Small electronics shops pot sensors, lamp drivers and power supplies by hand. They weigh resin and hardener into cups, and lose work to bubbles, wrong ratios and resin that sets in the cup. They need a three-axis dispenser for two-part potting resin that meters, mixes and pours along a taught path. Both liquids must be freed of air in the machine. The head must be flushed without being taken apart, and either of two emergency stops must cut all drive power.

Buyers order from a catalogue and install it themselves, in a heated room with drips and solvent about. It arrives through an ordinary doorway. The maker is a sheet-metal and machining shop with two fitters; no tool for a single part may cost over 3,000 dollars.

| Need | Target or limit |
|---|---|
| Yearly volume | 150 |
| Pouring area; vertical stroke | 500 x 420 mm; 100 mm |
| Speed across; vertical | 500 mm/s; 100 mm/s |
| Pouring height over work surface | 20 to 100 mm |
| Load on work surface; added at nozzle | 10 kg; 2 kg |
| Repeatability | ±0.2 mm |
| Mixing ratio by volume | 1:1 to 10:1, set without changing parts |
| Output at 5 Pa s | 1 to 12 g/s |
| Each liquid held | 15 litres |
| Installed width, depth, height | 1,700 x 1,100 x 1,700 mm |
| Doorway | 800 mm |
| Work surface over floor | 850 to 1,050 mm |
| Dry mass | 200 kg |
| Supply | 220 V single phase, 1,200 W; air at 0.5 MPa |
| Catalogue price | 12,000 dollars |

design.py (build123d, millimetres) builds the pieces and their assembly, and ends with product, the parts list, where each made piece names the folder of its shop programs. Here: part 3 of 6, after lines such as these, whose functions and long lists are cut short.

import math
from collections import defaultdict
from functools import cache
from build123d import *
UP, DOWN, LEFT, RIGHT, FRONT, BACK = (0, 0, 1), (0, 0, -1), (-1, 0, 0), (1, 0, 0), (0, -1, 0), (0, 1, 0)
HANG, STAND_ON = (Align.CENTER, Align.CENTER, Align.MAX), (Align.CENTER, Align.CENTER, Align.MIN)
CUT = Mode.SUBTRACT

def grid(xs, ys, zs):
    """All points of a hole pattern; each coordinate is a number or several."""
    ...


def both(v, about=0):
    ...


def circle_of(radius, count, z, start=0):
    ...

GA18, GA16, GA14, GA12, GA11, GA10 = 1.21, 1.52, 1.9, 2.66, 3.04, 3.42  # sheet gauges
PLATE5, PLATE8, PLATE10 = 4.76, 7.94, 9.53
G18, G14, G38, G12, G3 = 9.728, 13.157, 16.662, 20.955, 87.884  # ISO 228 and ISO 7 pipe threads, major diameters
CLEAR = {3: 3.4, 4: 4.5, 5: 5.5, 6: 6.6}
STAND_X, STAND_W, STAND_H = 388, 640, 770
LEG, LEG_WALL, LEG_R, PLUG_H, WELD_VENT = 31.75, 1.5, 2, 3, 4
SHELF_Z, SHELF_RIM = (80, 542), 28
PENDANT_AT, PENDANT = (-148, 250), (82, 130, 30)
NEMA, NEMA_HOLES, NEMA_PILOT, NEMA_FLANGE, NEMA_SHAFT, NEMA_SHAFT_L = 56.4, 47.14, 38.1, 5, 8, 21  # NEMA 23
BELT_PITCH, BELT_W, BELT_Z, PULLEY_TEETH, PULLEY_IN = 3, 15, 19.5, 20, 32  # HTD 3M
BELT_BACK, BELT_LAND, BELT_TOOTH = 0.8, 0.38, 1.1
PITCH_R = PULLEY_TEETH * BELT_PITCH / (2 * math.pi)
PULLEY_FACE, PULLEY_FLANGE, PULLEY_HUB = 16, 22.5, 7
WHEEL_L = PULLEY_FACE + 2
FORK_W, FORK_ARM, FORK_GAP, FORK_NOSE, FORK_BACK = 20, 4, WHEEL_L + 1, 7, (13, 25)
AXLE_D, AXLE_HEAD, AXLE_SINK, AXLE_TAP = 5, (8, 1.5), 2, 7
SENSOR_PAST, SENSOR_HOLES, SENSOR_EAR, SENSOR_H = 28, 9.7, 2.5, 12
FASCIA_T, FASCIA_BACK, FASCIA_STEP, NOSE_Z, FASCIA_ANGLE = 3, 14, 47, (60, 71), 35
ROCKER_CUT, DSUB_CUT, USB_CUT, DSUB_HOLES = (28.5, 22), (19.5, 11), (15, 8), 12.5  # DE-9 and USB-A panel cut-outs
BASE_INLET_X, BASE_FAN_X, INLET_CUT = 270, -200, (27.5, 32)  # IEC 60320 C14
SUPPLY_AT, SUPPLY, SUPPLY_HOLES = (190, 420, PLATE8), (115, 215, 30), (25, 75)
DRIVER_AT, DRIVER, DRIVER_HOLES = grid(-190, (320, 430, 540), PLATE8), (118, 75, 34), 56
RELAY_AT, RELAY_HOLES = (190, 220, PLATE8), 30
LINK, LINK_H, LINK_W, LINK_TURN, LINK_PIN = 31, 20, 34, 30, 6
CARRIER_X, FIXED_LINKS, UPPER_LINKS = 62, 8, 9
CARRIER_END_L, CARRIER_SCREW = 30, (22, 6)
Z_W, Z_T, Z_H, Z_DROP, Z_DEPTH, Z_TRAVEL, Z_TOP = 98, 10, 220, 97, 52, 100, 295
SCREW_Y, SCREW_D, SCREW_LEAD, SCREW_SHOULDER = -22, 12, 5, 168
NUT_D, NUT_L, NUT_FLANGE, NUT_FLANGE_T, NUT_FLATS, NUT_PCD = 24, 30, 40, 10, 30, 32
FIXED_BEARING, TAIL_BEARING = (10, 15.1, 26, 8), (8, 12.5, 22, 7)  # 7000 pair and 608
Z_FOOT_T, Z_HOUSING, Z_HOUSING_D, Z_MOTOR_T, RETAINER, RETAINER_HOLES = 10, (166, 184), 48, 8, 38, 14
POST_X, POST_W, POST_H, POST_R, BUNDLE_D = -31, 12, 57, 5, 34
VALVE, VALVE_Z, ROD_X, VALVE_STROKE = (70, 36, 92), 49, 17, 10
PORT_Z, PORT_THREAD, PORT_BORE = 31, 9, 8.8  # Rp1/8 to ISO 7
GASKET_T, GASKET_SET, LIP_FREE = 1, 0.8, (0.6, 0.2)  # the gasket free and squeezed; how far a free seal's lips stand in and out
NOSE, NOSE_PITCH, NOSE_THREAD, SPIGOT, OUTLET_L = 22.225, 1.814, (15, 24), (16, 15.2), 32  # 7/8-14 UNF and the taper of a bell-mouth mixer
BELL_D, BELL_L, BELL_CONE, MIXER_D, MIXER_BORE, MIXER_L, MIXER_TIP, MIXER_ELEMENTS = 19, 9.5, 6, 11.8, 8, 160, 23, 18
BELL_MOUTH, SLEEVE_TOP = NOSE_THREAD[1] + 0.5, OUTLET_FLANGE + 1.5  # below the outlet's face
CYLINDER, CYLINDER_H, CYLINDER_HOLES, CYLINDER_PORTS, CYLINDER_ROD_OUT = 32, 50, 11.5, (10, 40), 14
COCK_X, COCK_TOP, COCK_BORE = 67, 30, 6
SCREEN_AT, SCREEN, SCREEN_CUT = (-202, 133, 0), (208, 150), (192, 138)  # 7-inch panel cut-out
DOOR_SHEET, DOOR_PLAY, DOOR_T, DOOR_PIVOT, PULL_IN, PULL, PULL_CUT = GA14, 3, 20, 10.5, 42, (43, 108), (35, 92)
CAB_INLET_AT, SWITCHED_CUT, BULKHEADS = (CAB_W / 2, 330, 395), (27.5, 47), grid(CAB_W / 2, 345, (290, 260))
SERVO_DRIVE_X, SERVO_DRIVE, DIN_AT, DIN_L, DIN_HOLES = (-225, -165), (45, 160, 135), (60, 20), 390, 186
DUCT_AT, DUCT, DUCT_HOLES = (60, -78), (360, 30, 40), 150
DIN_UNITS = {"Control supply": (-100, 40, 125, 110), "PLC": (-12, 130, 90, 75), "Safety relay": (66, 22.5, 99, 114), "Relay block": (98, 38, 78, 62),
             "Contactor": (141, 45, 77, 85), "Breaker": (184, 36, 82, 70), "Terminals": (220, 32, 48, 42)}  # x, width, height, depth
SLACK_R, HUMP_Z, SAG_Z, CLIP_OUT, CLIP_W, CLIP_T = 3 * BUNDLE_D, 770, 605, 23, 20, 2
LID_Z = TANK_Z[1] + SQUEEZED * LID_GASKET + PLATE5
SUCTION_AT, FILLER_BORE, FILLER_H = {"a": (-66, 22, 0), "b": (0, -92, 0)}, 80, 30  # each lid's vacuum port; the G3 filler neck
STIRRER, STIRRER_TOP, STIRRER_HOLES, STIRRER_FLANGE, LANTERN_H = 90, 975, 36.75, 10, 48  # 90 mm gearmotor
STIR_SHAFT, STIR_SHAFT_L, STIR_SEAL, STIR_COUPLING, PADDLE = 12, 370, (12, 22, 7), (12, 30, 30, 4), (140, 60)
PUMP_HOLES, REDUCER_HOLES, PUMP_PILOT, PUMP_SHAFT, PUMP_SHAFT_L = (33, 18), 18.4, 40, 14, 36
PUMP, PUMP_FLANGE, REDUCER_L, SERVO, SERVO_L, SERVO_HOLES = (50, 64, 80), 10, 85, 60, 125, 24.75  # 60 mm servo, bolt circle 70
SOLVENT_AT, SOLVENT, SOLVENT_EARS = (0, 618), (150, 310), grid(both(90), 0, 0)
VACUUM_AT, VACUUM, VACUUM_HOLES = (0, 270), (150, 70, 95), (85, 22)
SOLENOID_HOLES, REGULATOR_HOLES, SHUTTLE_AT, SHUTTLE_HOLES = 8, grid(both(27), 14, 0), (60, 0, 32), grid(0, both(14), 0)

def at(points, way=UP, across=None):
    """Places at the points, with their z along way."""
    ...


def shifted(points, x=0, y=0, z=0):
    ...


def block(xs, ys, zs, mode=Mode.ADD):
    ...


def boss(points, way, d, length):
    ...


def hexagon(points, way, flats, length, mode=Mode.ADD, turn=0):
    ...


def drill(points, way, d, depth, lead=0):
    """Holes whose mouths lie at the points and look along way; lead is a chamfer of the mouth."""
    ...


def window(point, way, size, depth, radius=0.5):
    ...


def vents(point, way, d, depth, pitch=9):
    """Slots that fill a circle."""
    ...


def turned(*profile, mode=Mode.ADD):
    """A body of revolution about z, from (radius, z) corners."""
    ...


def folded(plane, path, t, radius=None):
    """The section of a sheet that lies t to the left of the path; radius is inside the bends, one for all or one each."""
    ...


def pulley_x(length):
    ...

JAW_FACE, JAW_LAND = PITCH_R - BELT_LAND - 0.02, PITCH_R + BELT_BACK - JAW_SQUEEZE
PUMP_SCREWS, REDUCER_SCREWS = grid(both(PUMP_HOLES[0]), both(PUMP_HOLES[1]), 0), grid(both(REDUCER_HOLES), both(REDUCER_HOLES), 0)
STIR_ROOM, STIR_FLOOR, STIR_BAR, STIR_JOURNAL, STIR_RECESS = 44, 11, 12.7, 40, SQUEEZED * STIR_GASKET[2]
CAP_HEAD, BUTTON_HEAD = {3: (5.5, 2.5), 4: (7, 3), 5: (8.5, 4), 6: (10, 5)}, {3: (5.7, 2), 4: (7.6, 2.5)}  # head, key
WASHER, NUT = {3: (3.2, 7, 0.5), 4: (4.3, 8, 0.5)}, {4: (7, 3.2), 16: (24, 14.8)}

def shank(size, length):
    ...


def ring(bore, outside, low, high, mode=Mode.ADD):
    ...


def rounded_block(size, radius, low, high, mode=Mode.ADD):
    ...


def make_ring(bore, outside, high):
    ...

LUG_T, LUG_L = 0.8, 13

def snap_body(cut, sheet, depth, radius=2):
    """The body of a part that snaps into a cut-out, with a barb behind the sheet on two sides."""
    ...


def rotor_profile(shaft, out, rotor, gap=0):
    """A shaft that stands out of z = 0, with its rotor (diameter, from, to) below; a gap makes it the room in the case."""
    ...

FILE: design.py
def motor_case(side, length, flange, holes, d, head):
    """A square case under z = 0, with flutes for the heads of its four screws."""
    with BuildSketch() as outline:
        Rectangle(side, side)
        chamfer(outline.vertices(), 0.05 * side)
    extrude(outline.sketch, amount=-length)
    drill(grid(both(holes), both(holes), 0), UP, d, flange)
    for x, y, _ in grid((-1, 1), (-1, 1), 0):
        block((x * (holes - head), x * side), (y * (holes - head), y * side), (-length, -flange), CUT)


RUN = 0.04  # running play inside bought units
STEPPER_ROTOR, NEMA_FLAT = (30, 8, 36), 3.5


@cache
def make_stepper(length):
    with BuildPart() as motor:
        motor_case(NEMA, length, NEMA_FLANGE, NEMA_HOLES / 2, 5.1, 4.8)
        boss([(0, 0, 0)], UP, NEMA_PILOT, 1.6)
        block((-NEMA / 2 - 5, 0), both(7), (-42, -32))  # the plug
        turned(*rotor_profile(NEMA_SHAFT, 2, STEPPER_ROTOR, RUN), mode=CUT)
    return motor.part


@cache
def make_stepper_shaft(length):
    with BuildPart() as shaft:
        turned(*rotor_profile(NEMA_SHAFT, length, STEPPER_ROTOR))
        block((NEMA_FLAT, NEMA_SHAFT), both(NEMA_SHAFT), (3, NEMA_SHAFT_L), CUT)
    return shaft.part


HUB_D, PULLEY_GROOVE, IDLER_SLEEVE, IDLER_RACE = 16, 2.2, 7, (9, 3, FORK_GAP - 3)


def toothed_wheel(low):
    with BuildSketch(Plane.XY.offset(low)) as teeth:
        Circle(JAW_FACE)
        with PolarLocations(JAW_FACE - 0.1, PULLEY_TEETH, 180 / PULLEY_TEETH):
            Circle(PULLEY_GROOVE / 2, mode=CUT)
    extrude(teeth.sketch, amount=WHEEL_L)
    boss(grid(0, 0, (low, low + WHEEL_L - 1)), UP, PULLEY_FLANGE, 1)


@cache
def make_pulley():
    with BuildPart() as pulley:
        toothed_wheel(PULLEY_HUB)
        boss([(0, 0, 0)], UP, HUB_D, PULLEY_HUB)
        drill([(0, 0, 0)], DOWN, NEMA_SHAFT + 0.02, PULLEY_HUB + WHEEL_L)
        drill([(HUB_D / 2, 0, PULLEY_HUB / 2)], RIGHT, 4, HUB_D / 2)
    return pulley.part


@cache
def make_idler():
    race, low, high = IDLER_RACE
    with BuildPart() as idler:
        toothed_wheel((FORK_GAP - WHEEL_L) / 2)
        drill([(0, 0, 0)], DOWN, IDLER_SLEEVE + 2 * RUN, FORK_GAP)
        ring(0, race + 2 * RUN, low - RUN, high + RUN, CUT)
    return idler.part


@cache
def make_idler_sleeve():
    with BuildPart() as sleeve:  # the inner rings of the idler's two ball bearings, and their spacers
        ring(AXLE_D, IDLER_SLEEVE, 0, FORK_GAP)
        ring(AXLE_D, *IDLER_RACE)
    return sleeve.part


def belt_point(s, depth, half):
    """The point at s along the pitch line of a belt whose pulleys stand at x = -half and half."""
    run, wrap, r = 2 * half, math.pi * PITCH_R, PITCH_R - depth
    side, s = (1, s) if s < run + wrap else (-1, s - run - wrap)
    turn = max(s - run, 0) / PITCH_R
    return side * (min(s, run) - half + r * math.sin(turn)), side * r * math.cos(turn)


@cache
def make_belt(length):
    half, tip = pulley_x(length), BELT_LAND + BELT_TOOTH
    tooth = ((-0.95, BELT_LAND), (-0.4, tip), (0.4, tip), (0.95, BELT_LAND))
    teeth = round(4 * half / BELT_PITCH) + PULLEY_TEETH
    with BuildPart() as belt:
        with BuildSketch(mode=Mode.PRIVATE) as back:
            SlotCenterToCenter(2 * half, 2 * (PITCH_R + BELT_BACK))
        inside = Wire.make_polygon([belt_point((k + 0.5) * BELT_PITCH + s, depth, half) for k in range(teeth) for s, depth in tooth])
        extrude(Face(back.wire(), [inside]), amount=BELT_W, dir=UP, clean=False)
    return belt.part


@cache
def make_inner_ring(bearing):
    return make_ring(bearing[0], bearing[1], bearing[3])


@cache
def make_outer_ring(bearing):
    _, inner, outside, width = bearing
    with BuildPart() as outer:
        ring(inner + 0.4, outside, 0, width)
        chamfer(outer.edges().sort_by(SortBy.LENGTH)[-2:], 0.3)
    return outer.part


@cache
def make_home_sensor():
    with BuildPart() as sensor:
        rounded_block((6.4, 2 * SENSOR_HOLES + 6), 3, 0, SENSOR_EAR)
        for s in (-1, 1):
            block(both(3.2), (s * 2.5, s * 6.5), (0, SENSOR_H))
        drill(grid(0, both(SENSOR_HOLES), 0), DOWN, 3.2, SENSOR_EAR)
    return sensor.part

LOCK_NUT, SCREW_END = (18, 8), Z_H + Z_MOTOR_T - NEMA_SHAFT_L - 1
SCREW_THREAD = (Z_HOUSING[1], Z_HOUSING[1] + LOCK_NUT[1] + 1)


@cache
def make_ball_screw():
    with BuildPart() as screw:
        for d, low, high in ((TAIL_BEARING[0], 1, Z_FOOT_T), (SCREW_D, Z_FOOT_T, SCREW_SHOULDER), (FIXED_BEARING[0], SCREW_SHOULDER, SCREW_THREAD[1]), (8, SCREW_THREAD[1], SCREW_END)):
            boss([(0, 0, low)], UP, d, high - low)
        chamfer(screw.edges().group_by(Axis.Z)[0] + screw.edges().group_by(Axis.Z)[-1], 0.5)
    return screw.part


@cache
def make_ball_nut():
    with BuildPart() as nut:
        boss([(0, 0, 0)], UP, NUT_FLANGE, NUT_FLANGE_T)
        boss([(0, 0, 0)], DOWN, NUT_D, NUT_L - NUT_FLANGE_T)
        block(both(NUT_FLATS / 2), both(NUT_FLANGE), both(NUT_L), Mode.INTERSECT)
        drill([(0, 0, NUT_FLANGE_T)], UP, SCREW_D + 0.1, NUT_L)
        drill(circle_of(NUT_PCD / 2, 4, 0, 45), DOWN, CLEAR[4], NUT_FLANGE_T)
    return nut.part


@cache
def make_lock_nut():
    with BuildPart() as nut:
        ring(FIXED_BEARING[0], FIXED_BEARING[1], 0, 1)
        hexagon([(0, 0, 1)], UP, LOCK_NUT[0] - 2, LOCK_NUT[1] - 1)
        drill([(0, 0, 0)], DOWN, FIXED_BEARING[0], LOCK_NUT[1])
    return nut.part


HUB_SEAT = 3.5


def hub_screws(bore, outside, length, _):
    return grid((bore + outside) / 4, HUB_SEAT, both(0.32 * length))


@cache
def make_coupling(bore, outside, length, screw):
    with BuildPart() as coupling:
        ring(bore, outside, -length / 2, length / 2)
        ring(0.8 * outside, outside, -length / 8, length / 8, CUT)
        for s in (-1, 1):  # each hub is slit, and a screw draws it shut
            block((0, outside), both(0.5), (s * length / 8, s * length), CUT)
        screws = hub_screws(bore, outside, length, screw)
        drill(screws, FRONT, CAP_HEAD[screw][0] + 0.2, outside)
        drill(screws, BACK, CLEAR[screw], HUB_SEAT)
        drill(screws, BACK, screw, outside)
    return coupling.part


def link_cheeks(x, middle, half):
    """Two cheeks that reach from middle to a round end at x; half is their outer face."""
    with BuildSketch(Plane.XZ.offset(half - 1), Plane.XZ.offset(1 - half)) as cheek:
        with Locations((x, 0)):
            Circle(LINK_H / 2)
        with Locations(((x + middle) / 2, 0)):
            Rectangle(abs(x - middle), LINK_H)
    extrude(cheek.sketch, amount=1, both=True)


LINK_ROOM = (LINK_W - 8.4, LINK_H - 4)


def link_eyes(x, middle):
    link_cheeks(x, middle, LINK_W / 2)
    drill([(x, LINK_W / 2, 0)], BACK, LINK_PIN + 0.5, LINK_W)


def link_pins(x, middle):
    link_cheeks(x, middle, LINK_W / 2 - 2.2)
    for s in (-1, 1):
        boss([(x, s * LINK_ROOM[0] / 2, 0)], (0, s, 0), LINK_PIN, (LINK_W - LINK_ROOM[0]) / 2)


def link_frame(xs):
    block(xs, both(LINK_W / 2), both(LINK_H / 2))
    block(xs, both(LINK_ROOM[0] / 2), both(LINK_ROOM[1] / 2), CUT)


@cache
def make_link():
    with BuildPart() as link:
        link_frame(both(2.5, LINK / 2))
        link_eyes(0, LINK / 2)
        link_pins(LINK, LINK / 2)
    return link.part


def carrier_foot(x, s):
    """The open end bracket, whose floor lies on the side s of the links."""
    way, floor = math.copysign(1, x), s * LINK_ROOM[1] / 2
    link_frame((way * (LINK / 2 - 2.5), x + way * CARRIER_END_L))
    block((way * (LINK / 2 + 0.5), x + way * CARRIER_END_L), both(LINK_ROOM[0] / 2), (floor, -s * LINK_H), CUT)
    drill(grid(way * CARRIER_SCREW[0], both(CARRIER_SCREW[1]), s * LINK_H / 2), (0, 0, s), CLEAR[4], 2)


@cache
def make_carrier_run():
    with BuildPart() as run:  # these links lie on the beam all the time
        carrier_foot(-0.1, -1)
        link_pins(0, -LINK / 2)
        with Locations(*grid([k * LINK for k in range(FIXED_LINKS - 1)], 0, 0)):
            add(make_link())
        for k in range(FIXED_LINKS - 1):
            for s in (-1, 1):
                boss([(k * LINK, s * (LINK_W / 2 - 2), 0)], (0, s, 0), LINK_PIN + 1, 2)
    return run.part


@cache
def make_carrier_end():
    with BuildPart() as end:
        carrier_foot(0.1, 1)
        link_eyes(0, LINK / 2)
    return end.part


# ---- Bought: the head
CYLINDER_ROD, PISTON, ADJUSTER = 8, (19.9, 21, 33), (18, 13, 36)


@cache
def make_cylinder():
    with BuildPart() as case:
        rounded_block((CYLINDER, CYLINDER), 3, 0, CYLINDER_H)
        for x, y, _ in circle_of(CYLINDER / 2, 4, 0)[::2] + grid(both(9), -CYLINDER / 2, 0):  # sensor grooves
            block(both(1.5, x), both(1.5, y), (0, CYLINDER_H), CUT)
        ring(0, PISTON[0] + 0.1, PISTON[1] - VALVE_STROKE, PISTON[2], CUT)
        drill([(0, 0, 0)], DOWN, CYLINDER_ROD + 0.08, CYLINDER_H)
        drill([(k * CYLINDER_HOLES, k * CYLINDER_HOLES, 0) for k in (-1, 1)], DOWN, 4.3, CYLINDER_H)
        drill(grid(0, -CYLINDER / 2, CYLINDER_PORTS), FRONT, 5, 5)
    return case.part


@cache
def make_piston():
    d, high, top = ADJUSTER
    with BuildPart() as piston:
        boss([(0, 0, -CYLINDER_ROD_OUT)], UP, CYLINDER_ROD, CYLINDER_ROD_OUT + CYLINDER_H + top)
        ring(0, *PISTON)
        boss([(0, 0, CYLINDER_H + VALVE_STROKE)], UP, d, high)  # the stroke nut and its lock nut
        hexagon([(0, 0, CYLINDER_H + VALVE_STROKE + high)], UP, 13, 6)
        drill([(0, 0, -CYLINDER_ROD_OUT)], DOWN, 4, 10)
    return piston.part


ELBOW_OUT, ELBOW_REACH = 11, 19


@cache
def make_elbow():
    with BuildPart() as elbow:
        boss([(0, 0, 0)], DOWN, 5, 4)
        hexagon([(0, 0, 0)], UP, 8, 4)
        boss([(0, 0, 4)], UP, 8, ELBOW_OUT - 4)
        boss([(0, -5.5, ELBOW_OUT)], BACK, 10.5, ELBOW_REACH + 5.5)
        drill([(0, ELBOW_REACH, ELBOW_OUT)], BACK, 6, ELBOW_REACH)
        drill([(0, 0, -4)], DOWN, 2.5, ELBOW_OUT + 4)
    return elbow.part


NIPPLE, UNION, UNION_NUT, HOSE_END_L = 11, 9, 14, 34  # ISO 8434-6 nipples with a 60 degree cone, and how far a hose's nut goes on
SUCTION_END, RESIN_END, HARDENER_END = (G12, 27, 24, 14), (G14, 17, 16, 7), (G14, 17, 11, 4.5)  # thread, flats, ferrule, bore


@cache
def make_hose_end(size, flats, ferrule, bore):
    with BuildPart() as end:
        hexagon([(0, 0, 0)], UP, flats, UNION_NUT)
        turned((0, UNION_NUT), (ferrule / 2 - 1.5, UNION_NUT), (ferrule / 2, UNION_NUT + 2), (ferrule / 2, HOSE_END_L), (0, HOSE_END_L))
        drill([(0, 0, 0)], DOWN, size, UNION)
        drill([(0, 0, 0)], DOWN, bore, HOSE_END_L)
    return end.part


FERRULE_L = HOSE_END_L - UNION_NUT


@cache
def make_hose_reducer():
    (wide, wide_bore), (slim, slim_bore) = RESIN_END[2:], HARDENER_END[2:]
    with BuildPart() as splice:  # crimped between the hardener hose and its thin tail, inside the conduit
        turned((0, -FERRULE_L), (wide / 2, -FERRULE_L), (wide / 2, 0), (slim / 2, 2), (slim / 2, FERRULE_L), (0, FERRULE_L))
        drill([(0, 0, -FERRULE_L)], DOWN, wide_bore, FERRULE_L)
        drill([(0, 0, 0)], DOWN, slim_bore, FERRULE_L)
    return splice.part


COCK_BODY, COCK_SPOUT, COCK_STEM, COCK_REACH, COCK_THREAD, TAPER_SPARE = 18, 35, 17, COCK_X - VALVE[0] / 2, 7, 2.5


@cache
def make_cock(side):
    with BuildPart() as cock:  # its R1/8 taper has turns to spare, so it is sealed and upright at once
        Box(COCK_BODY, COCK_BODY, COCK_BODY + 2)
        turned((0, -COCK_SPOUT), (4, -COCK_SPOUT), (5.5, -24), (5.5, COCK_TOP - NIPPLE), (G14 / 2, COCK_TOP - NIPPLE), (G14 / 2, COCK_TOP), (0, COCK_TOP))
        for z, high in ((-22, 10), (12, 7)):
            hexagon([(0, 0, z)], UP, 14, high)
        boss([(0, 0, 0)], (-side, 0, 0), G18, COCK_REACH + COCK_THREAD)
        hexagon([(side * (TAPER_SPARE - COCK_REACH), 0, 0)], (side, 0, 0), 14, 6)
        boss([(0, 0, 0)], FRONT, 8, COCK_STEM)
        drill([(0, 0, COCK_TOP)], UP, COCK_BORE, COCK_TOP + COCK_BORE / 2 + 0.5)
        drill([(-side * (COCK_REACH + COCK_THREAD), 0, 0)], (-side, 0, 0), COCK_BORE - 0.2, COCK_REACH + COCK_THREAD)
    return cock.part


@cache
def make_lip_seal(bore, outside, high):
    return make_ring(bore - LIP_FREE[0], outside + LIP_FREE[1], high)


CHECK_L = 20


@cache
def make_check_valve():
    with BuildPart() as valve:
        turned(*shank(5, 4), (5, 0), (5, CHECK_L), (0, CHECK_L))
        hexagon([(0, 0, 0)], UP, 10.2, 6)
        drill([(0, 0, CHECK_L)], UP, 6, 10)
        drill([(0, 0, -4)], DOWN, 2.5, 6)  # its ball and spring shut the way here
    return valve.part


@cache
def make_cock_lever():
    with BuildPart() as lever:
        with BuildSketch():
            with Locations((24, 0)):
                RectangleRounded(38, 16, 4)
            Circle(10)
        extrude(amount=7)
    return lever.part


@cache
def make_lever_cap():
    with BuildPart() as cap:
        turned((0, 0), (11, 0), (11, 2), (9, 3.5), (0, 3.5))
    return cap.part


MIXER_THROAT = BELL_L + BELL_CONE - 1.5


@cache
def make_mixing_tube():
    r, neck, slope = MIXER_D / 2, MIXER_TIP - MIXER_L, (SPIGOT[0] - SPIGOT[1]) / 2 / (OUTLET_L - NOSE_THREAD[1])
    mouth = SPIGOT[0] / 2 - slope * (BELL_MOUTH - NOSE_THREAD[1])
    with BuildPart() as tube:
        turned((mouth, 0), (BELL_D / 2, 0), (BELL_D / 2, -BELL_L), (r, -BELL_L - BELL_CONE), (r, neck), (3.6, neck - 8), (2.2, -MIXER_L), (1.4, -MIXER_L), (2.6, neck - 7),
               (MIXER_BORE / 2, neck), (MIXER_BORE / 2, -MIXER_THROAT), (mouth - slope * BELL_L, -BELL_L))
    return tube.part


@cache
def make_mixing_element():
    step = (MIXER_L - MIXER_TIP - MIXER_THROAT) / MIXER_ELEMENTS
    with BuildPart() as element:
        boss([(0, 0, 0)], UP, 1.6, MIXER_ELEMENTS * step)
        for k in range(MIXER_ELEMENTS):  # each blade parts the streams that the last one turned over
            with Locations(Pos(0, 0, (k + 0.5) * step) * Rot(0, 0, 90 * k) * Rot(35 * (-1) ** k, 0, 0)):
                Box(MIXER_BORE, 0.8, step / 0.9)
        ring(0, MIXER_BORE - 0.1, 0, MIXER_ELEMENTS * step, Mode.INTERSECT)
    return element.part


@cache
def make_hose_clip():
    with BuildPart() as clip:
        boss([(-CLIP_W / 2, -CLIP_OUT, BUNDLE_D / 2 + CLIP_T)], RIGHT, BUNDLE_D + 2 * CLIP_T, CLIP_W)
        block(both(CLIP_W / 2), (-CLIP_OUT, 4.5), (0, CLIP_T))
        drill([(CLIP_W / 2, -CLIP_OUT, BUNDLE_D / 2 + CLIP_T)], RIGHT, BUNDLE_D, CLIP_W)
        drill([(0, 0, 0)], DOWN, 4.3, CLIP_T)
    return clip.part


@cache
def make_cable_tie():
    with BuildPart() as tie:
        ring(BUNDLE_D - 2, BUNDLE_D + 1, -2.4, 2.4)  # drawn tight into the conduit's sleeve
        block((BUNDLE_D / 2, BUNDLE_D / 2 + 5.5), both(4), both(4))
    return tie.part


# ---- Bought: controls; the panel's face lies on z = 0
STOP_COLLAR, STOP_RISE, STOP_DEEP, START_COLLAR, BUTTON_DEEP, RING_T = 9, 22, 47, 11, 30, 1


def contact_body(thread, collar, high, deep):
    turned((0, -deep), (thread / 2 - 2, -deep), (thread / 2 - 2, -14), (thread / 2, -14), (thread / 2, 0), (collar / 2, 0), (collar / 2, high - 1), (collar / 2 - 1, high), (0, high))


@cache
def make_operator(high):
    with BuildPart() as operator:  # 22 mm
        contact_body(22, 29.5, high, 22)
    return operator.part


@cache
def make_contact_block():
    with BuildPart() as contacts:
        rounded_block((20, 38), 1.5, -STOP_DEEP, -22)
        drill(grid(both(5), both(13), -STOP_DEEP), DOWN, 5, 4)
    return contacts.part


@cache
def make_mushroom(d):
    with BuildPart() as head:
        turned((0, 0), (9, 0), (9, 8), (d / 2, 8), (d / 2, 16), (0.4 * d, STOP_RISE - 2), (0.2 * d, STOP_RISE), (0, STOP_RISE))
    return head.part


@cache
def make_key(d, high):
    with BuildPart() as key:
        turned((0, 0), (d / 2, 0), (d / 2, high - 0.4), (d / 2 - 0.4, high), (0, high))
    return key.part


@cache
def make_metal_button():
    with BuildPart() as button:  # 19 mm
        contact_body(19, 22, 2, BUTTON_DEEP)
        ring(12.5, 15, 1, 2, CUT)
    return button.part


@cache
def make_rocker_case():
    with BuildPart() as case:
        rounded_block((31, 25), 1.5, 0, 2.2)
        snap_body(ROCKER_CUT, FASCIA_T, 17)
        for x, y, _ in grid(both(6), both(5), 0):
            block(both(0.4, x), both(3.1, y), (-26, -17))
    return case.part


@cache
def make_rocker():
    with BuildPart() as rocker:
        with BuildSketch(Plane.XZ):
            Polygon((-11.5, 0), (11.5, 0), (11.5, 4.5), (0, 1.5), (-11.5, 1), align=None)
        extrude(amount=8.5, both=True)
    return rocker.part


DSUB_SHELL, DSUB_FLANGE, JACK_POST, DSUB_PLUG_L = (16.5, 8), 1, 5, 42


@cache
def make_dsub_socket():
    with BuildPart() as socket:
        rounded_block((31, 12.5), 1, 0, DSUB_FLANGE)
        rounded_block((DSUB_CUT[0] - 0.4, DSUB_CUT[1] - 0.4), 2, -9, 0)
        rounded_block(DSUB_SHELL, 2, 0, DSUB_FLANGE + JACK_POST)
        drill(grid(both(DSUB_HOLES), 0, 0), DOWN, 3.2, DSUB_FLANGE)
    return socket.part


@cache
def make_dsub_plug():
    with BuildPart() as plug:
        with BuildSketch(Plane.XZ):
            Polygon((-16, 0), (16, 0), (16, 16), (6, 30), (-6, 30), (-16, 16), align=None)
        extrude(amount=7.5, both=True)
        fillet(plug.edges(), 1.5)
        boss([(0, 0, 30)], UP, 10, DSUB_PLUG_L - 30)
        rounded_block((DSUB_SHELL[0] + 1.2, DSUB_SHELL[1] + 1.2), 2.6, 0.5 - JACK_POST, 0)
        rounded_block(DSUB_SHELL, 2, -JACK_POST, 0, CUT)
    return plug.part


@cache
def make_usb_socket():
    with BuildPart() as socket:
        rounded_block((17.5, 9.5), 1, 0, 0.8)
        snap_body(USB_CUT, FASCIA_T, 18)
        block(both(6.25), both(2.55), (-9, 1), CUT)
        block(both(5.5), (0.3, 2.1), (-9, 0))
    return socket.part


@cache
def make_indicator():
    with BuildPart() as indicator:
        turned((0, -12), (2.05, -12), (2.05, -FASCIA_T - 3), (2.45, -FASCIA_T), (2.05, -FASCIA_T), (2.05, 0), (2.7, 0), (2.7, 0.8), (1.2, 2), (0, 2))
    return indicator.part


@cache
def make_pendant():
    wide, deep, high = PENDANT
    with BuildPart() as pendant:
        rounded_block((wide, deep), 6, 0, high)
        chamfer(pendant.edges().group_by(Axis.Z)[-1], 2)
        window((0, 36, high), UP, (60, 36), 1, 2)
        for point in grid((-24, -8, 8, 24), (-50, -32, -14, 4), high):
            window(point, UP, (12, 12), 0.6, 2)
        with BuildSketch(Plane.XZ.offset(deep / 2)):
            with Locations((0, high / 2)):
                RectangleRounded(*DSUB_SHELL, 2)
        extrude(amount=JACK_POST)
    return pendant.part


INLET_DEEP = 24


@cache
def make_mains_inlet():
    with BuildPart() as inlet:  # IEC 60320 C14
        rounded_block((31, 36), 2, 0, 3)
        snap_body(INLET_CUT, GA16, INLET_DEEP, 0.6)
        window((0, 5, 3), UP, (24, 16.5), 18, 2)
        window((0, -11, 3), UP, (22, 7), 1)
        for x, y in ((-7, 3), (7, 3), (0, 7)):
            block(both(1, x), both(2, y), (-15, 0))
    return inlet.part


@cache
def make_switched_inlet():
    with BuildPart() as inlet:  # IEC 60320 C14 with a fuse and a two-pole rocker
        rounded_block((31, 51), 2, 0, 3)
        snap_body(SWITCHED_CUT, GA16, INLET_DEEP, 0.6)
        window((0, -12, 3), UP, (24, 16.5), 18, 2)
        window((0, 2, 3), UP, (22, 7), 1)
        block(both(9.5), (9, 21), (0, 6))
        for x, y in ((-7, -14), (7, -14), (0, -10)):
            block(both(1, x), both(2, y), (-15, 0))
    return inlet.part


BOOT_MOUTH, BOOT_L, BOOT_NECK = 8, 40, (12, 15, 55)


@cache
def make_inlet_boot():
    grip = [side - 1.6 for side in SWITCHED_CUT]  # it is stretched over the inlet's body
    with BuildPart() as boot:
        rounded_block([side + 3 for side in SWITCHED_CUT], 2, -BOOT_L, -BOOT_MOUTH)
        boss([(0, 0, -BOOT_L)], DOWN, BOOT_NECK[1], BOOT_NECK[2] - BOOT_L)
        rounded_block(grip, 0.5, 1.5 - BOOT_L, 0, CUT)
        drill([(0, 0, 0)], UP, BOOT_NECK[0], BOOT_NECK[2])
    return boot.part


BULKHEAD = (16, 14, 8)  # thread, length inside, length outside


@cache
def make_bulkhead(bore):
    thread, inside, outside = BULKHEAD
    with BuildPart() as bulkhead:
        boss([(0, 0, -inside)], UP, thread, inside + outside)
        hexagon([(0, 0, 0)], UP, 19, 3)
        drill([(0, 0, outside)], UP, bore, outside + inside - 3)
        drill([(0, 0, outside)], UP, 6, outside + inside)
    return bulkhead.part


LINK_PLUG_NUT, LINK_PLUG_L = 3.5, 46


@cache
def make_link_plug():
    thread, _, outside = BULKHEAD
    with BuildPart() as plug:
        turned((thread / 2, outside), (thread / 2, LINK_PLUG_NUT), (9.5, LINK_PLUG_NUT), (9.5, 15), (8, 15), (8, 34), (5.5, 38), (5.5, LINK_PLUG_L), (0, LINK_PLUG_L), (0, 1), (6, 1), (6, outside))
    return plug.part


@cache
def make_fan(side, deep, holes):
    with BuildPart() as frame:
        rounded_block((side, side), 4, 0, deep)
        ring(0.4 * side, side - 4, 0, deep, CUT)
        block(both(side / 2 - 1), both(1.5), (0, 3))
        block(both(1.5), both(side / 2 - 1), (0, 3))
        ring(0, 0.4 * side, 4, deep, CUT)
        drill(grid(both(holes), both(holes), 0), DOWN, 4, deep)
    return frame.part


@cache
def make_impeller(side, deep):
    with BuildPart() as impeller:
        for k in range(7):
            with Locations(Rot(0, 0, 360 * k / 7) * Pos(0.32 * side, 0, deep / 2 + 2) * Rot(50, 0, 0)):
                Box(0.28 * side, 1.2, 0.2 * side)
        ring(0, side - 7, 5, deep - 1, Mode.INTERSECT)
        ring(0, 0.39 * side, 4, deep - 1)
    return impeller.part


@cache
def make_power_supply():
    wide, deep, high = SUPPLY
    with BuildPart() as supply:
        block(both(wide / 2), (15 - deep / 2, deep / 2), (0, high))
        block(both(wide / 2), both(deep / 2), (0, 18))
        drill(grid([9.5 * k for k in range(-4, 5)], 7 - deep / 2, 18), UP, 6, 3)
        vents((0, 45, high), UP, 60, 1)
        drill(grid(both(SUPPLY_HOLES[0]), both(SUPPLY_HOLES[1]), 0), DOWN, 4, 5)
    return supply.part


EAR = 3  # the mounting ears of driver and relay


@cache
def make_stepper_driver():
    wide, deep, high = DRIVER
    with BuildPart() as driver:
        block(both(wide / 2 + 2), both(deep / 2), (0, EAR))
        block(both(DRIVER_HOLES - 5), (10 - deep / 2, deep / 2), (0, high))
        block((-45, -5), (-deep / 2, 0), (10, 22))  # plugs for signals and for power
        block((10, 45), (-deep / 2, 0), (10, 22))
        drill(grid(both(DRIVER_HOLES), 0, 0), DOWN, CLEAR[4], EAR)
    return driver.part


@cache
def make_stop_relay():
    with BuildPart() as relay:
        rounded_block((2 * RELAY_HOLES + 10, 34), 3, 0, EAR)
        rounded_block((2 * RELAY_HOLES - 10, 34), 2, 0, 36)
        drill(grid(both(RELAY_HOLES), 0, 0), DOWN, CLEAR[4], EAR)
    return relay.part


SCREEN_BEZEL, SCREEN_DEEP, SCREEN_GLASS = 6, 34, (156, 90)


@cache
def make_touchscreen():
    with BuildPart() as screen:
        rounded_block(SCREEN, 3, 0, SCREEN_BEZEL)
        chamfer(screen.edges().group_by(Axis.Z)[-1], 1)
        rounded_block((SCREEN_CUT[0] - 1, SCREEN_CUT[1] - 1), 2, -SCREEN_DEEP, 0)
        window((0, 8, SCREEN_BEZEL), UP, SCREEN_GLASS, 2)
    return screen.part


@cache
def make_screen_glass():
    with BuildPart() as glass:
        rounded_block(SCREEN_GLASS, 0.5, 0, 1)
    return glass.part


@cache
def make_screen_clamp():
    with BuildPart() as clamp:
        block(both(7), (0, 11), (-20, -12))
        boss([(0, 6.5, 0)], DOWN, 4, 28)
        boss([(0, 6.5, -28)], DOWN, 7, 3)
    return clamp.part


LAMP_D, LAMP_STEM, LAMP_BODY, LAMP_LENS = 45, 30, 52, 69


@cache
def make_lamp_stem():
    with BuildPart() as stem:
        turned((5, -14), (10, -14), (10, 0), (15, 0), (15, 4), (12.5, 5), (12.5, LAMP_STEM), (5, LAMP_STEM))
    return stem.part


@cache
def make_lamp_body():
    with BuildPart() as body:
        turned((0, 0), (16, 0), (LAMP_D / 2, 22), (LAMP_D / 2, LAMP_BODY), (8, LAMP_BODY), (8, LAMP_BODY + 45), (0, LAMP_BODY + 45))
    return body.part


@cache
def make_lamp_lens():
    r = LAMP_D / 2
    with BuildPart() as lens:
        turned((r - 2, 0), (r, 0), (r, LAMP_LENS - 3), (r - 3, LAMP_LENS), (0, LAMP_LENS), (0, LAMP_LENS - 3), (r - 2, LAMP_LENS - 4))
    return lens.part


@cache
def make_servo_drive():
    wide, high, deep = SERVO_DRIVE
    with BuildPart() as drive:
        block(both(wide / 2), both(high / 2 + 13), (0, EAR))
        block(both(wide / 2), both(high / 2), (0, deep - 10))
        for y in (-55, -15, 25):  # motor, encoder and command plugs
            block((-15, 5), both(15, y), (0, deep))
        window((0, 62, deep - 10), UP, (34, 16), 1)
        drill(grid(0, both(high / 2 + 7), 0), DOWN, CLEAR[4], EAR)
    return drive.part


DIN_W, DIN_H = 35, 7.5  # IEC 60715 top-hat rail


@cache
def make_din_rail():
    with BuildPart() as rail:
        extrude(folded(Plane.YZ, [(-DIN_W / 2, DIN_H - 1), (-13.5, DIN_H - 1), (-13.5, 0), (13.5, 0), (13.5, DIN_H - 1), (DIN_W / 2, DIN_H - 1)], 1, 0.3), amount=DIN_L / 2, both=True)
        drill(grid(both(DIN_HOLES), 0, 0), DOWN, 5.2, 1)
    return rail.part


@cache
def make_din_unit(name):
    _, wide, high, deep = DIN_UNITS[name]
    with BuildPart() as unit:
        block(both(wide / 2), both(high / 2), (DIN_H - 4, 0.7 * deep))
        block(both(wide / 2), both(high / 2 - 12), (DIN_H, deep))
        block(both(wide / 2), both(DIN_W / 2 + 0.05), (DIN_H - 1, DIN_H), CUT)
        block(both(wide / 2), both(DIN_W / 2 - 0.8), (0, DIN_H), CUT)
        poles = int(wide // 9)
        drill(grid([8 * (k - (poles - 1) / 2) for k in range(poles)], both(high / 2 - 6), 0.7 * deep), UP, 5, 4)
    return unit.part


@cache
def make_duct():
    length, wide, high = DUCT
    with BuildPart() as duct:
        block(both(length / 2), both(wide / 2), (0, high))
        block(both(length / 2), both(wide / 2 - 1.5), (2, high), CUT)
        with Locations(*grid([20 * k for k in range(-8, 9)], 0, 10)):
            Box(8, wide, high, align=STAND_ON, mode=CUT)
        drill(grid(both(DUCT_HOLES), 0, 0), DOWN, CLEAR[4], 2)
    return duct.part


# ---- Bought: metering, air and tank fittings
SOLENOID, SOLENOID_OUTLETS, SOLENOID_INLET, PORT_REACH = 18, (-3, 19), 8, 26


@cache
def make_solenoid_valve():
    with BuildPart() as valve:  # 5/2, its coil to the left
        block((-22, 33), both(13.5), (0, SOLENOID))
        block((-78, -22), both(11), (0, SOLENOID + 2))
        block((-66, -42), (0, 36), (0, SOLENOID + 2))
        for way, xs in ((BACK, SOLENOID_OUTLETS), (FRONT, SOLENOID_INLET)):
            boss(grid(xs, 0, SOLENOID / 2), way, 12, PORT_REACH)
            drill(grid(xs, PORT_REACH * way[1], SOLENOID / 2), way, 6, 10)
        drill(grid(both(SOLENOID_HOLES), 0, 0), DOWN, CLEAR[3], SOLENOID)
    return valve.part


SHUTTLE_H = 8


@cache
def make_shuttle_valve():
    with BuildPart() as valve:  # an inlet at each end, and the outlet in front
        rounded_block((16, 36), 3, 0, EAR)
        block(both(14), both(8), (0, 2 * SHUTTLE_H))
        for way in (LEFT, RIGHT, UP):
            boss([(0, 0, SHUTTLE_H)], way, 12, PORT_REACH)
            drill([Vector(0, 0, SHUTTLE_H) + Vector(way) * PORT_REACH], way, 6, 10)
        drill(SHUTTLE_HOLES, DOWN, CLEAR[3], EAR)
    return valve.part


REGULATOR_OUT = 26


@cache
def make_regulator():
    with BuildPart() as regulator:
        block(both(33), (0, 20), (0, EAR))
        block(both(20), both(20), (EAR, REGULATOR_OUT + 20))
        boss([(0, 0, REGULATOR_OUT)], BACK, 32, 58)
        boss([(0, 0, REGULATOR_OUT)], FRONT, 36, 88)
        boss([(0, 0, REGULATOR_OUT)], UP, 40, 42)
        boss([(-34, 0, REGULATOR_OUT)], RIGHT, 14, 68)
        drill([(34, 0, REGULATOR_OUT)], RIGHT, 8, 68)
        drill(REGULATOR_HOLES, DOWN, CLEAR[4], EAR)
    return regulator.part


POT_AIR, POT_OUTLET, POT_RELIEF, POT_FILLER, POT_FITTING = (-45, -30, SOLVENT[1]), (45, -30, SOLVENT[1]), (0, -55, SOLVENT[1]), (0, 30, SOLVENT[1]), 30


@cache
def make_solvent_pot():
    r, high = SOLVENT[0] / 2, SOLVENT[1]
    with BuildPart() as pot:
        turned((0, 0), (r, 0), (r, high - 14), (r + 6, high - 14), (r + 6, high), (0, high))
        rounded_block((2 * SOLVENT_EARS[1][0] + 18, 24), 9, 0, EAR)
        ring(0, 2 * r - 3, EAR, high - 10, CUT)
        boss([POT_AIR, POT_RELIEF], UP, 14, POT_FITTING)
        boss([POT_FILLER], UP, 70, 18)
        drill(shifted([POT_AIR], z=POT_FITTING), UP, 6, 10)
        drill([POT_OUTLET], UP, G18, PORT_THREAD)
        drill(SOLVENT_EARS, DOWN, CLEAR[6], EAR)
    return pot.part


SEAT_BODY, SEAT_COIL, SEAT_PORT_Z, SEAT_THREAD = (28, 3, 30), (24, 55), 19, 8


def seat_valve(size):
    """A 2/2 solenoid valve that stands on its taper thread; its lead leaves at the front."""
    side, low, high = SEAT_BODY
    boss([(0, 0, low)], DOWN, size, low + SEAT_THREAD)
    rounded_block((side, side), 3, low, high)
    rounded_block((SEAT_COIL[0], side), 4, high, SEAT_COIL[1])
    drill([(0, 0, -SEAT_THREAD)], DOWN, 5, SEAT_THREAD + low + 3)


@cache
def make_solvent_valve():
    with BuildPart() as valve:
        seat_valve(G18)
        boss([(0, 0, SEAT_PORT_Z)], FRONT, 12, PORT_REACH)
        drill([(0, -PORT_REACH, SEAT_PORT_Z)], FRONT, 6, 10)
    return valve.part


@cache
def make_vent_valve():
    with BuildPart() as valve:
        seat_valve(G14)
        drill([(0, SEAT_BODY[0] / 2, SEAT_PORT_Z)], BACK, G14, SEAT_THREAD + 2)
    return valve.part


@cache
def make_drier():
    with BuildPart() as drier:
        turned((0, -SEAT_THREAD), (G14 / 2, -SEAT_THREAD), (G14 / 2, 0), (9, 0), (9, 5), (17, 9), (17, 62), (15, 64), (0, 64))
        drill(circle_of(9, 6, 64), UP, 3, 3)
    return drier.part


@cache
def make_gauge():
    with BuildPart() as gauge:
        boss([(0, 0, -SEAT_THREAD)], UP, G14, SEAT_THREAD + 20)
        hexagon([(0, 0, 0)], UP, 19, 7)
        boss([(0, -11, 36)], BACK, 42, 22)
        drill([(0, 11, 36)], BACK, 37, 1)
    return gauge.part


VACUUM_PORT, VACUUM_EXHAUST = 55, (-VACUUM[0] / 2 - 14, 0, 82)


@cache
def make_vacuum_pump():
    wide, deep, high = VACUUM
    with BuildPart() as pump:
        block(both(VACUUM_HOLES[0] + 9), both(deep / 2), (0, EAR))
        boss([(-wide / 2, 0, deep / 2 + 1)], RIGHT, deep, wide)
        for x in both(VACUUM_PORT):
            block(both(20, x), both(25), (0, high))
            drill([(x, 0, high)], UP, G14, 12)
        boss([VACUUM_EXHAUST], RIGHT, 14, 16)
        drill([VACUUM_EXHAUST], LEFT, 8, 12)
        drill(grid(both(VACUUM_HOLES[0]), both(VACUUM_HOLES[1]), 0), DOWN, CLEAR[6], EAR)
    return pump.part


TRAP_H = 85


@cache
def make_vacuum_trap():
    with BuildPart() as trap:
        turned((0, -9), (G14 / 2, -9), (G14 / 2, 0), (12, 0), (22, 10), (22, TRAP_H - 22), (6, TRAP_H - 22), (6, TRAP_H), (0, TRAP_H))
    return trap.part


PUMP_GEAR, PUMP_REACH = (30, 35, 65), 42
PUMP_PORT_Z, PUMP_END = -PUMP_FLANGE - PUMP[2] / 2, -PUMP_FLANGE - PUMP[2]


def nipple(point, way, size, flats, bore):
    """A hose's screwed nipple, which ends PUMP_REACH from the point."""
    hexagon([point], way, flats, PUMP_REACH - NIPPLE, turn=30)
    boss([point], way, size, PUMP_REACH)
    drill([Vector(point) + Vector(way) * PUMP_REACH], way, bore, PUMP_REACH)


@cache
def make_gear_pump():
    with BuildPart() as pump:  # the inlet looks along -x, the outlet along +x
        rounded_block((2 * PUMP_HOLES[0] + 14, 2 * PUMP_HOLES[1] + 14), 6, -PUMP_FLANGE, 0)
        rounded_block(PUMP[:2], 8, PUMP_END, -PUMP_FLANGE)
        boss([(0, 0, 0)], UP, PUMP_PILOT, 4)
        for way, (size, flats, _, bore) in ((LEFT, SUCTION_END), (RIGHT, RESIN_END)):
            nipple((0, 0, PUMP_PORT_Z), way, size, flats, bore)
        turned(*rotor_profile(PUMP_SHAFT, 4, PUMP_GEAR, RUN), mode=CUT)
        drill([(0, 0, PUMP_END)], DOWN, G14, 12)  # the gauge port of the delivery side
        drill(PUMP_SCREWS, UP, CLEAR[5], PUMP_FLANGE)
    return pump.part


PRESSURE_SWITCH_L = 52


@cache
def make_pressure_switch():
    with BuildPart() as switch:
        turned((0, -10), (G14 / 2, -10), (G14 / 2, 0), (12, 0), (12, 38), (5, PRESSURE_SWITCH_L), (0, PRESSURE_SWITCH_L))
        hexagon([(0, 0, 0)], UP, 27, 12)
    return switch.part


@cache
def make_rotor(shaft, out, rotor):
    with BuildPart() as rotor_shaft:
        turned(*rotor_profile(shaft, out, rotor))
        chamfer(rotor_shaft.edges().group_by(Axis.Z)[-1], 0.5)
    return rotor_shaft.part


PLANET_CARRIER, SERVO_ROTOR, SERVO_SHAFT, SERVO_PILOT, SERVO_FLANGE, INPUT_SLEEVE = (40, 12, 44), (32, 15, 85), 30, 50, 8, (26, 44.2, 78)
SUN, INPUT_SCREW_Z = (8, 14), -70
SERVO_SCREWS = grid(both(SERVO_HOLES), both(SERVO_HOLES), 0)


@cache
def make_reducer():
    with BuildPart() as reducer:
        boss([(0, 0, 0)], DOWN, SERVO, REDUCER_L)
        rounded_block((SERVO, SERVO), 4, -REDUCER_L, 28 - REDUCER_L)
        boss([(0, 0, 0)], UP, PUMP_PILOT, 3)
        turned(*rotor_profile(PUMP_SHAFT, 3, PLANET_CARRIER, RUN), mode=CUT)
        ring(0, INPUT_SLEEVE[0] + 2 * RUN, -INPUT_SLEEVE[2] - RUN, -PLANET_CARRIER[2], CUT)
        drill([(SERVO / 2, 0, INPUT_SCREW_Z)], RIGHT, 7, SERVO / 2)
        drill([(0, 0, -REDUCER_L)], DOWN, SERVO_PILOT + 0.05, 3.5)
        drill([(0, 0, -REDUCER_L)], DOWN, PUMP_SHAFT + 6, 10)
        drill(REDUCER_SCREWS, UP, 5, 10)
        drill(shifted(SERVO_SCREWS, z=-REDUCER_L), DOWN, 5, 12)
    return reducer.part


@cache
def make_reducer_input():
    with BuildPart() as sleeve:
        ring(0, INPUT_SLEEVE[0], -INPUT_SLEEVE[2], -INPUT_SLEEVE[1])
        boss([(0, 0, -INPUT_SLEEVE[1])], UP, *SUN)
        drill([(0, 0, -INPUT_SLEEVE[2])], DOWN, PUMP_SHAFT + 0.02, 25)
        drill([(INPUT_SLEEVE[0] / 2, 0, INPUT_SCREW_Z)], RIGHT, 4, INPUT_SLEEVE[0] / 2)
    return sleeve.part


@cache
def make_reducer_output():
    with BuildPart() as output:
        add(make_rotor(PUMP_SHAFT, PUMP_SHAFT_L, PLANET_CARRIER))
        drill([(0, 0, -PLANET_CARRIER[2])], DOWN, SUN[0] + 0.4, SUN[1])
    return output.part


@cache
def make_servo():
    with BuildPart() as servo:
        motor_case(SERVO, SERVO_L, SERVO_FLANGE, SERVO_HOLES, CLEAR[5], 4.6)
        boss([(0, 0, 0)], UP, SERVO_PILOT, 3)
        for z in (-70, -110):  # power and encoder plugs
            block(both(10), (0, SERVO / 2 + 12), both(9, z))
        turned(*rotor_profile(PUMP_SHAFT, 3, SERVO_ROTOR, RUN), mode=CUT)
    return servo.part


STIRRER_L, STIRRER_SHAFT, STIRRER_GEAR = STIRRER_TOP - LID_Z - PLATE10 - LANTERN_H, 20, (50, 10, 30)


@cache
def make_stirrer_motor():
    with BuildPart() as motor:
        motor_case(STIRRER, STIRRER_L, STIRRER_FLANGE, STIRRER_HOLES, CLEAR[6], 5.6)
        chamfer(motor.faces().sort_by(Axis.Z)[0].edges(), 1.5)
        boss([(0, 0, 0)], UP, STIR_ROOM - 0.1, 3)
        turned(*rotor_profile(STIR_SHAFT, 3, STIRRER_GEAR, RUN), mode=CUT)
    return motor.part


@cache
def make_plug(stem, deep, head, high):
    with BuildPart() as plug:
        turned((0, -deep), (stem / 2 - 0.6, -deep), (stem / 2, 1.5 - deep), (stem / 2, 0), (head / 2, 0), (head / 2, high), (0, high))
    return plug.part


TAP_L, TAP_THREAD, STRAINER_PORT = 52, 13, (0, 0, -20)

@cache
def make_tank_valve():
    with BuildPart() as valve:  # a full-bore ball valve, its lever to the front
        turned((0, TAP_THREAD), (G12 / 2, TAP_THREAD), (G12 / 2, -TAPER_SPARE), (13, -TAPER_SPARE), (13, -13), (17, -18), (17, -35), (13, -40), (13, -TAP_L), (0, -TAP_L))
        for z in (-TAPER_SPARE, 10 - TAP_L):
            hexagon([(0, 0, z)], DOWN, 27, 10)
        boss([(0, 0, -27)], FRONT, 10, 32)
        block(both(8), (-33, -30), (-110, -19))
        drill([(0, 0, TAP_THREAD)], UP, 15, TAP_L + TAP_THREAD)
        drill([(0, 0, -TAP_L)], DOWN, G12, TAP_THREAD + 2)
    return valve.part


@cache
def make_strainer():
    with BuildPart() as strainer:  # its outlet looks along -x, and its bowl unscrews
        turned((0, TAP_THREAD), (G12 / 2, TAP_THREAD), (G12 / 2, -TAPER_SPARE), (18, -TAPER_SPARE), (20, -5), (20, -37), (18, -37), (18, -80), (14, -85), (0, -85))
        nipple(STRAINER_PORT, LEFT, G12, SUCTION_END[1], SUCTION_END[3])
        drill([(0, 0, TAP_THREAD)], UP, 15, TAP_THREAD + 10)
        ring(0, 32, -80, -8, CUT)
    return strainer.part


FILLER_THREAD = 16


@cache
def make_filler_neck():
    with BuildPart() as neck:
        ring(FILLER_BORE, G3, 0, FILLER_H)
    return neck.part


@cache
def make_filler_cap():
    with BuildPart() as cap:
        turned((G3 / 2, 0), (G3 / 2, -FILLER_THREAD), (49, -FILLER_THREAD), (49, 4), (47, 6), (0, 6), (0, 0))
        drill(circle_of(50, 16, 6), UP, 6, FILLER_THREAD + 6)
    return cap.part


PROBE_H = 46


@cache
def make_level_probe():
    with BuildPart() as probe:
        turned((0, -340), (4, -340), (4, -12), (6, -12), (6, 0), (9, 0), (9, PROBE_H), (0, PROBE_H))
        hexagon([(0, 0, 0)], UP, 19, 7)
    return probe.part


BARB_H = 34


@cache
def make_hose_tail():
    with BuildPart() as tail:
        turned((0, -9), (G38 / 2, -9), (G38 / 2, 0), (6, 8), (6, BARB_H), (0, BARB_H))
        hexagon([(0, 0, 0)], UP, 21, 8)
        drill([(0, 0, BARB_H)], UP, 9, BARB_H + 9)
    return tail.part


TAIL_UP = 20


@cache
def make_elbow_tail():
    with BuildPart() as elbow:  # its barb looks along x
        turned((0, -9), (G38 / 2, -9), (G38 / 2, TAIL_UP + 8), (0, TAIL_UP + 8))
        hexagon([(0, 0, 0)], UP, 21, 8)
        boss([(0, 0, TAIL_UP)], RIGHT, 12, BARB_H)
        drill([(0, 0, -9)], DOWN, 9, TAIL_UP + 14)
        drill([(BARB_H, 0, TAIL_UP)], RIGHT, 9, BARB_H)
    return elbow.part


# ---- Where each copy stands, what holds it, and the order in which it goes in
places, bodies, joins, joints, couples, stops, drives, cables = defaultdict(list), defaultdict(list, frame=[]), [], [], [], [], [], []
HERE = Location()
# Set screws, pivot screws, the valve rods and all screws on slides, motors and idlers go in with threadlocker
# Taper threads (cocks, tank valves, strainers, vent and solvent valves, driers) go in with PTFE thread sealant


class Group:
    """Pieces that are put together in a frame of their own."""

    def __init__(self, name, frame=HERE, body="frame"):
        self.name, self.frame, self.body, self.steps = name, frame, body, []

    def point(self, p):
        return [round(v, 3) for v in (self.frame * Pos(*p)).position]

    def way(self, v):
        return [round(c, 6) for c in (self.frame * Pos(*v)).position - self.frame.position]

    def marks(self, *points):
        return [(self.body, self.point(p)) for p in points]

    def copy(self, piece, spot=HERE, body=None):
        places[piece].append(self.frame * spot)
        bodies[body or self.body].append(f"{piece}-{len(places[piece])}")
        return bodies[body or self.body][-1]

    def step(self, copies, way=UP, travel=100, **words):
        """way is a direction, or a list of moves from the place outward."""
        moves = {"path": [self.way(move) for move in way]} if isinstance(way, list) else {"from": self.way(way), "travel": travel}
        self.steps.append({"put": copies, **(words or (moves if self.steps else {}))})
        return copies

    def put(self, piece, spot=HERE, way=UP, travel=100, body=None, join=None):
        return self.each(piece, [spot], way, travel, body, join)[0]

    def each(self, piece, spots, way=UP, travel=100, body=None, join=None):
        copies = self.step([self.copy(piece, spot, body) for spot in spots], way, travel)
        joins.extend([copy, other, join[0]] for copy in copies for other in (join or ())[1:])
        return copies

    def unit(self, spot, way, travel, *parts):
        """The parts of one bought unit, each a name or (name, its place in the unit, its body)."""
        parts = [(part, HERE) if isinstance(part, str) else part for part in parts]
        return self.step([self.copy(piece, spot * place, *body) for piece, place, *body in parts], way, travel)

    def screw(self, piece, points, way=UP, body=None):
        return self.each(piece, at(points, way), way, int(piece.split("x")[-1]) + 12, body)

    def group(self, name, frame=HERE, body=None):
        return Group(f"{self.name} {name}", self.frame * frame, body or self.body)

    def add(self, group, way=UP, travel=100):
        self.steps.append({"group": group.name, "steps": group.steps})
        self.step(["@" + group.name], way, travel) if len(self.steps) > 1 else self.steps.append({"put": ["@" + group.name]})

    def joint(self, name, kind, moves, point, axis, on=None, **words):
        joints.append({"name": name, "type": kind, "on": on or self.body, "moves": moves, "at": self.point(point), "axis": self.way(axis), **words})


def spot(point, way=UP, across=None):
    return at([point], way, across)[0]


def panel_part(group, place, sheet, nut, *parts, reach=()):
    """A button or socket that goes in from outside, and its nut from inside."""
    normal = tuple(Plane(place).z_dir)
    copies = group.unit(place, normal, 70, *parts)
    group.put(nut, place * Pos(0, 0, -sheet) * Rot(180, 0, 0), [Vector(normal) * -35, *reach])
    return copies[0]


def snap_in(group, piece, place, panel, travel=50):
    return group.put(piece, place, tuple(Plane(place).z_dir), travel, join=("snap", panel))


def earth_point(group, place, sheet=None, leaf=None):
    """A lug on a lock washer: under a screw in a plate, or on a stud through a sheet or in the rim of a door's leaf. Gives the way of its wire."""
    normal, top = Plane(place).z_dir, place * Pos(0, 0, WASHER[4][2] + LUG_T)
    way = [normal * 20, (0, 0, 2 * DOOR_T)] if leaf else normal
    if leaf:
        group.put("Clinch stud", place * Pos(0, 0, -sheet), -normal, 20, join=("press", leaf))
    elif sheet:
        group.put("Button screw M4x8", place * spot((0, 0, -sheet), DOWN), -normal, 20)
    group.put("Lock washer", place, way, 20)
    group.put("Earth lug", place * Pos(0, 0, WASHER[4][2]), way, 20)
    group.put("Nut M4" if sheet else "Button screw M4x8", top, way, 20)
    return group.marks(*[(top * Pos(x, 0, z)).position for x, z in ((LUG_L, 1.2), (LUG_L + 15, 4))])


def couple_on(group, piece, sizes, place, way, travel, body, shaft):
    """A clamping coupling with its two screws, pushed on to the shaft."""
    hubs = group.group(piece.lower(), place, body)
    coupling = hubs.put(piece)
    hubs.screw({3: "Cap screw M3x10", 4: "Cap screw M4x12", 5: "Cap screw M5x12"}[sizes[3]], hub_screws(*sizes), BACK)
    group.add(hubs, way, travel)
    joins.append([coupling, shaft, "clamp"])
    return coupling


# The stand is welded up from its top.
stand = Group("stand", Pos(STAND_X, 0, 0))
MIDDLE, LEG_OUT = Pos(0, STAND_W / 2, 0), (STAND_W - LEG) / 2
stand_top = stand.put("Stand top", MIDDLE * Pos(0, 0, STAND_H - GA18))
stand_rails = [stand.put("Stand rail", MIDDLE * Rot(0, 0, 90 * k) * spot((LEG_OUT, -STAND_W / 2, STAND_H - GA18 - LEG / 2), BACK), DOWN, 60, join=("weld", stand_top)) for k in range(4)]
joins += [[stand_rails[k], stand_rails[k - 1], "weld"] for k in range(4)]
LEGS = [MIDDLE * Rot(0, 0, 90 * k) * Pos(LEG_OUT, LEG_OUT, 0) for k in range(4)]
legs = [stand.put("Leg", LEGS[k] * Pos(0, 0, PLUG_H), DOWN, 60, join=("weld", stand_rails[k], stand_rails[(k + 1) % 4])) for k in range(4)]
shelves = [stand.put("Shelf", MIDDLE * Pos(0, 0, z) * Rot(180, 0, 0), DOWN, z + 30, join=("weld", *legs)) for z in SHELF_Z[::-1]]
for place, leg_copy in zip(LEGS, legs):
    stand.put("Tube plug", place, DOWN, 30, join=("press", leg_copy))  # it grips by its ribs
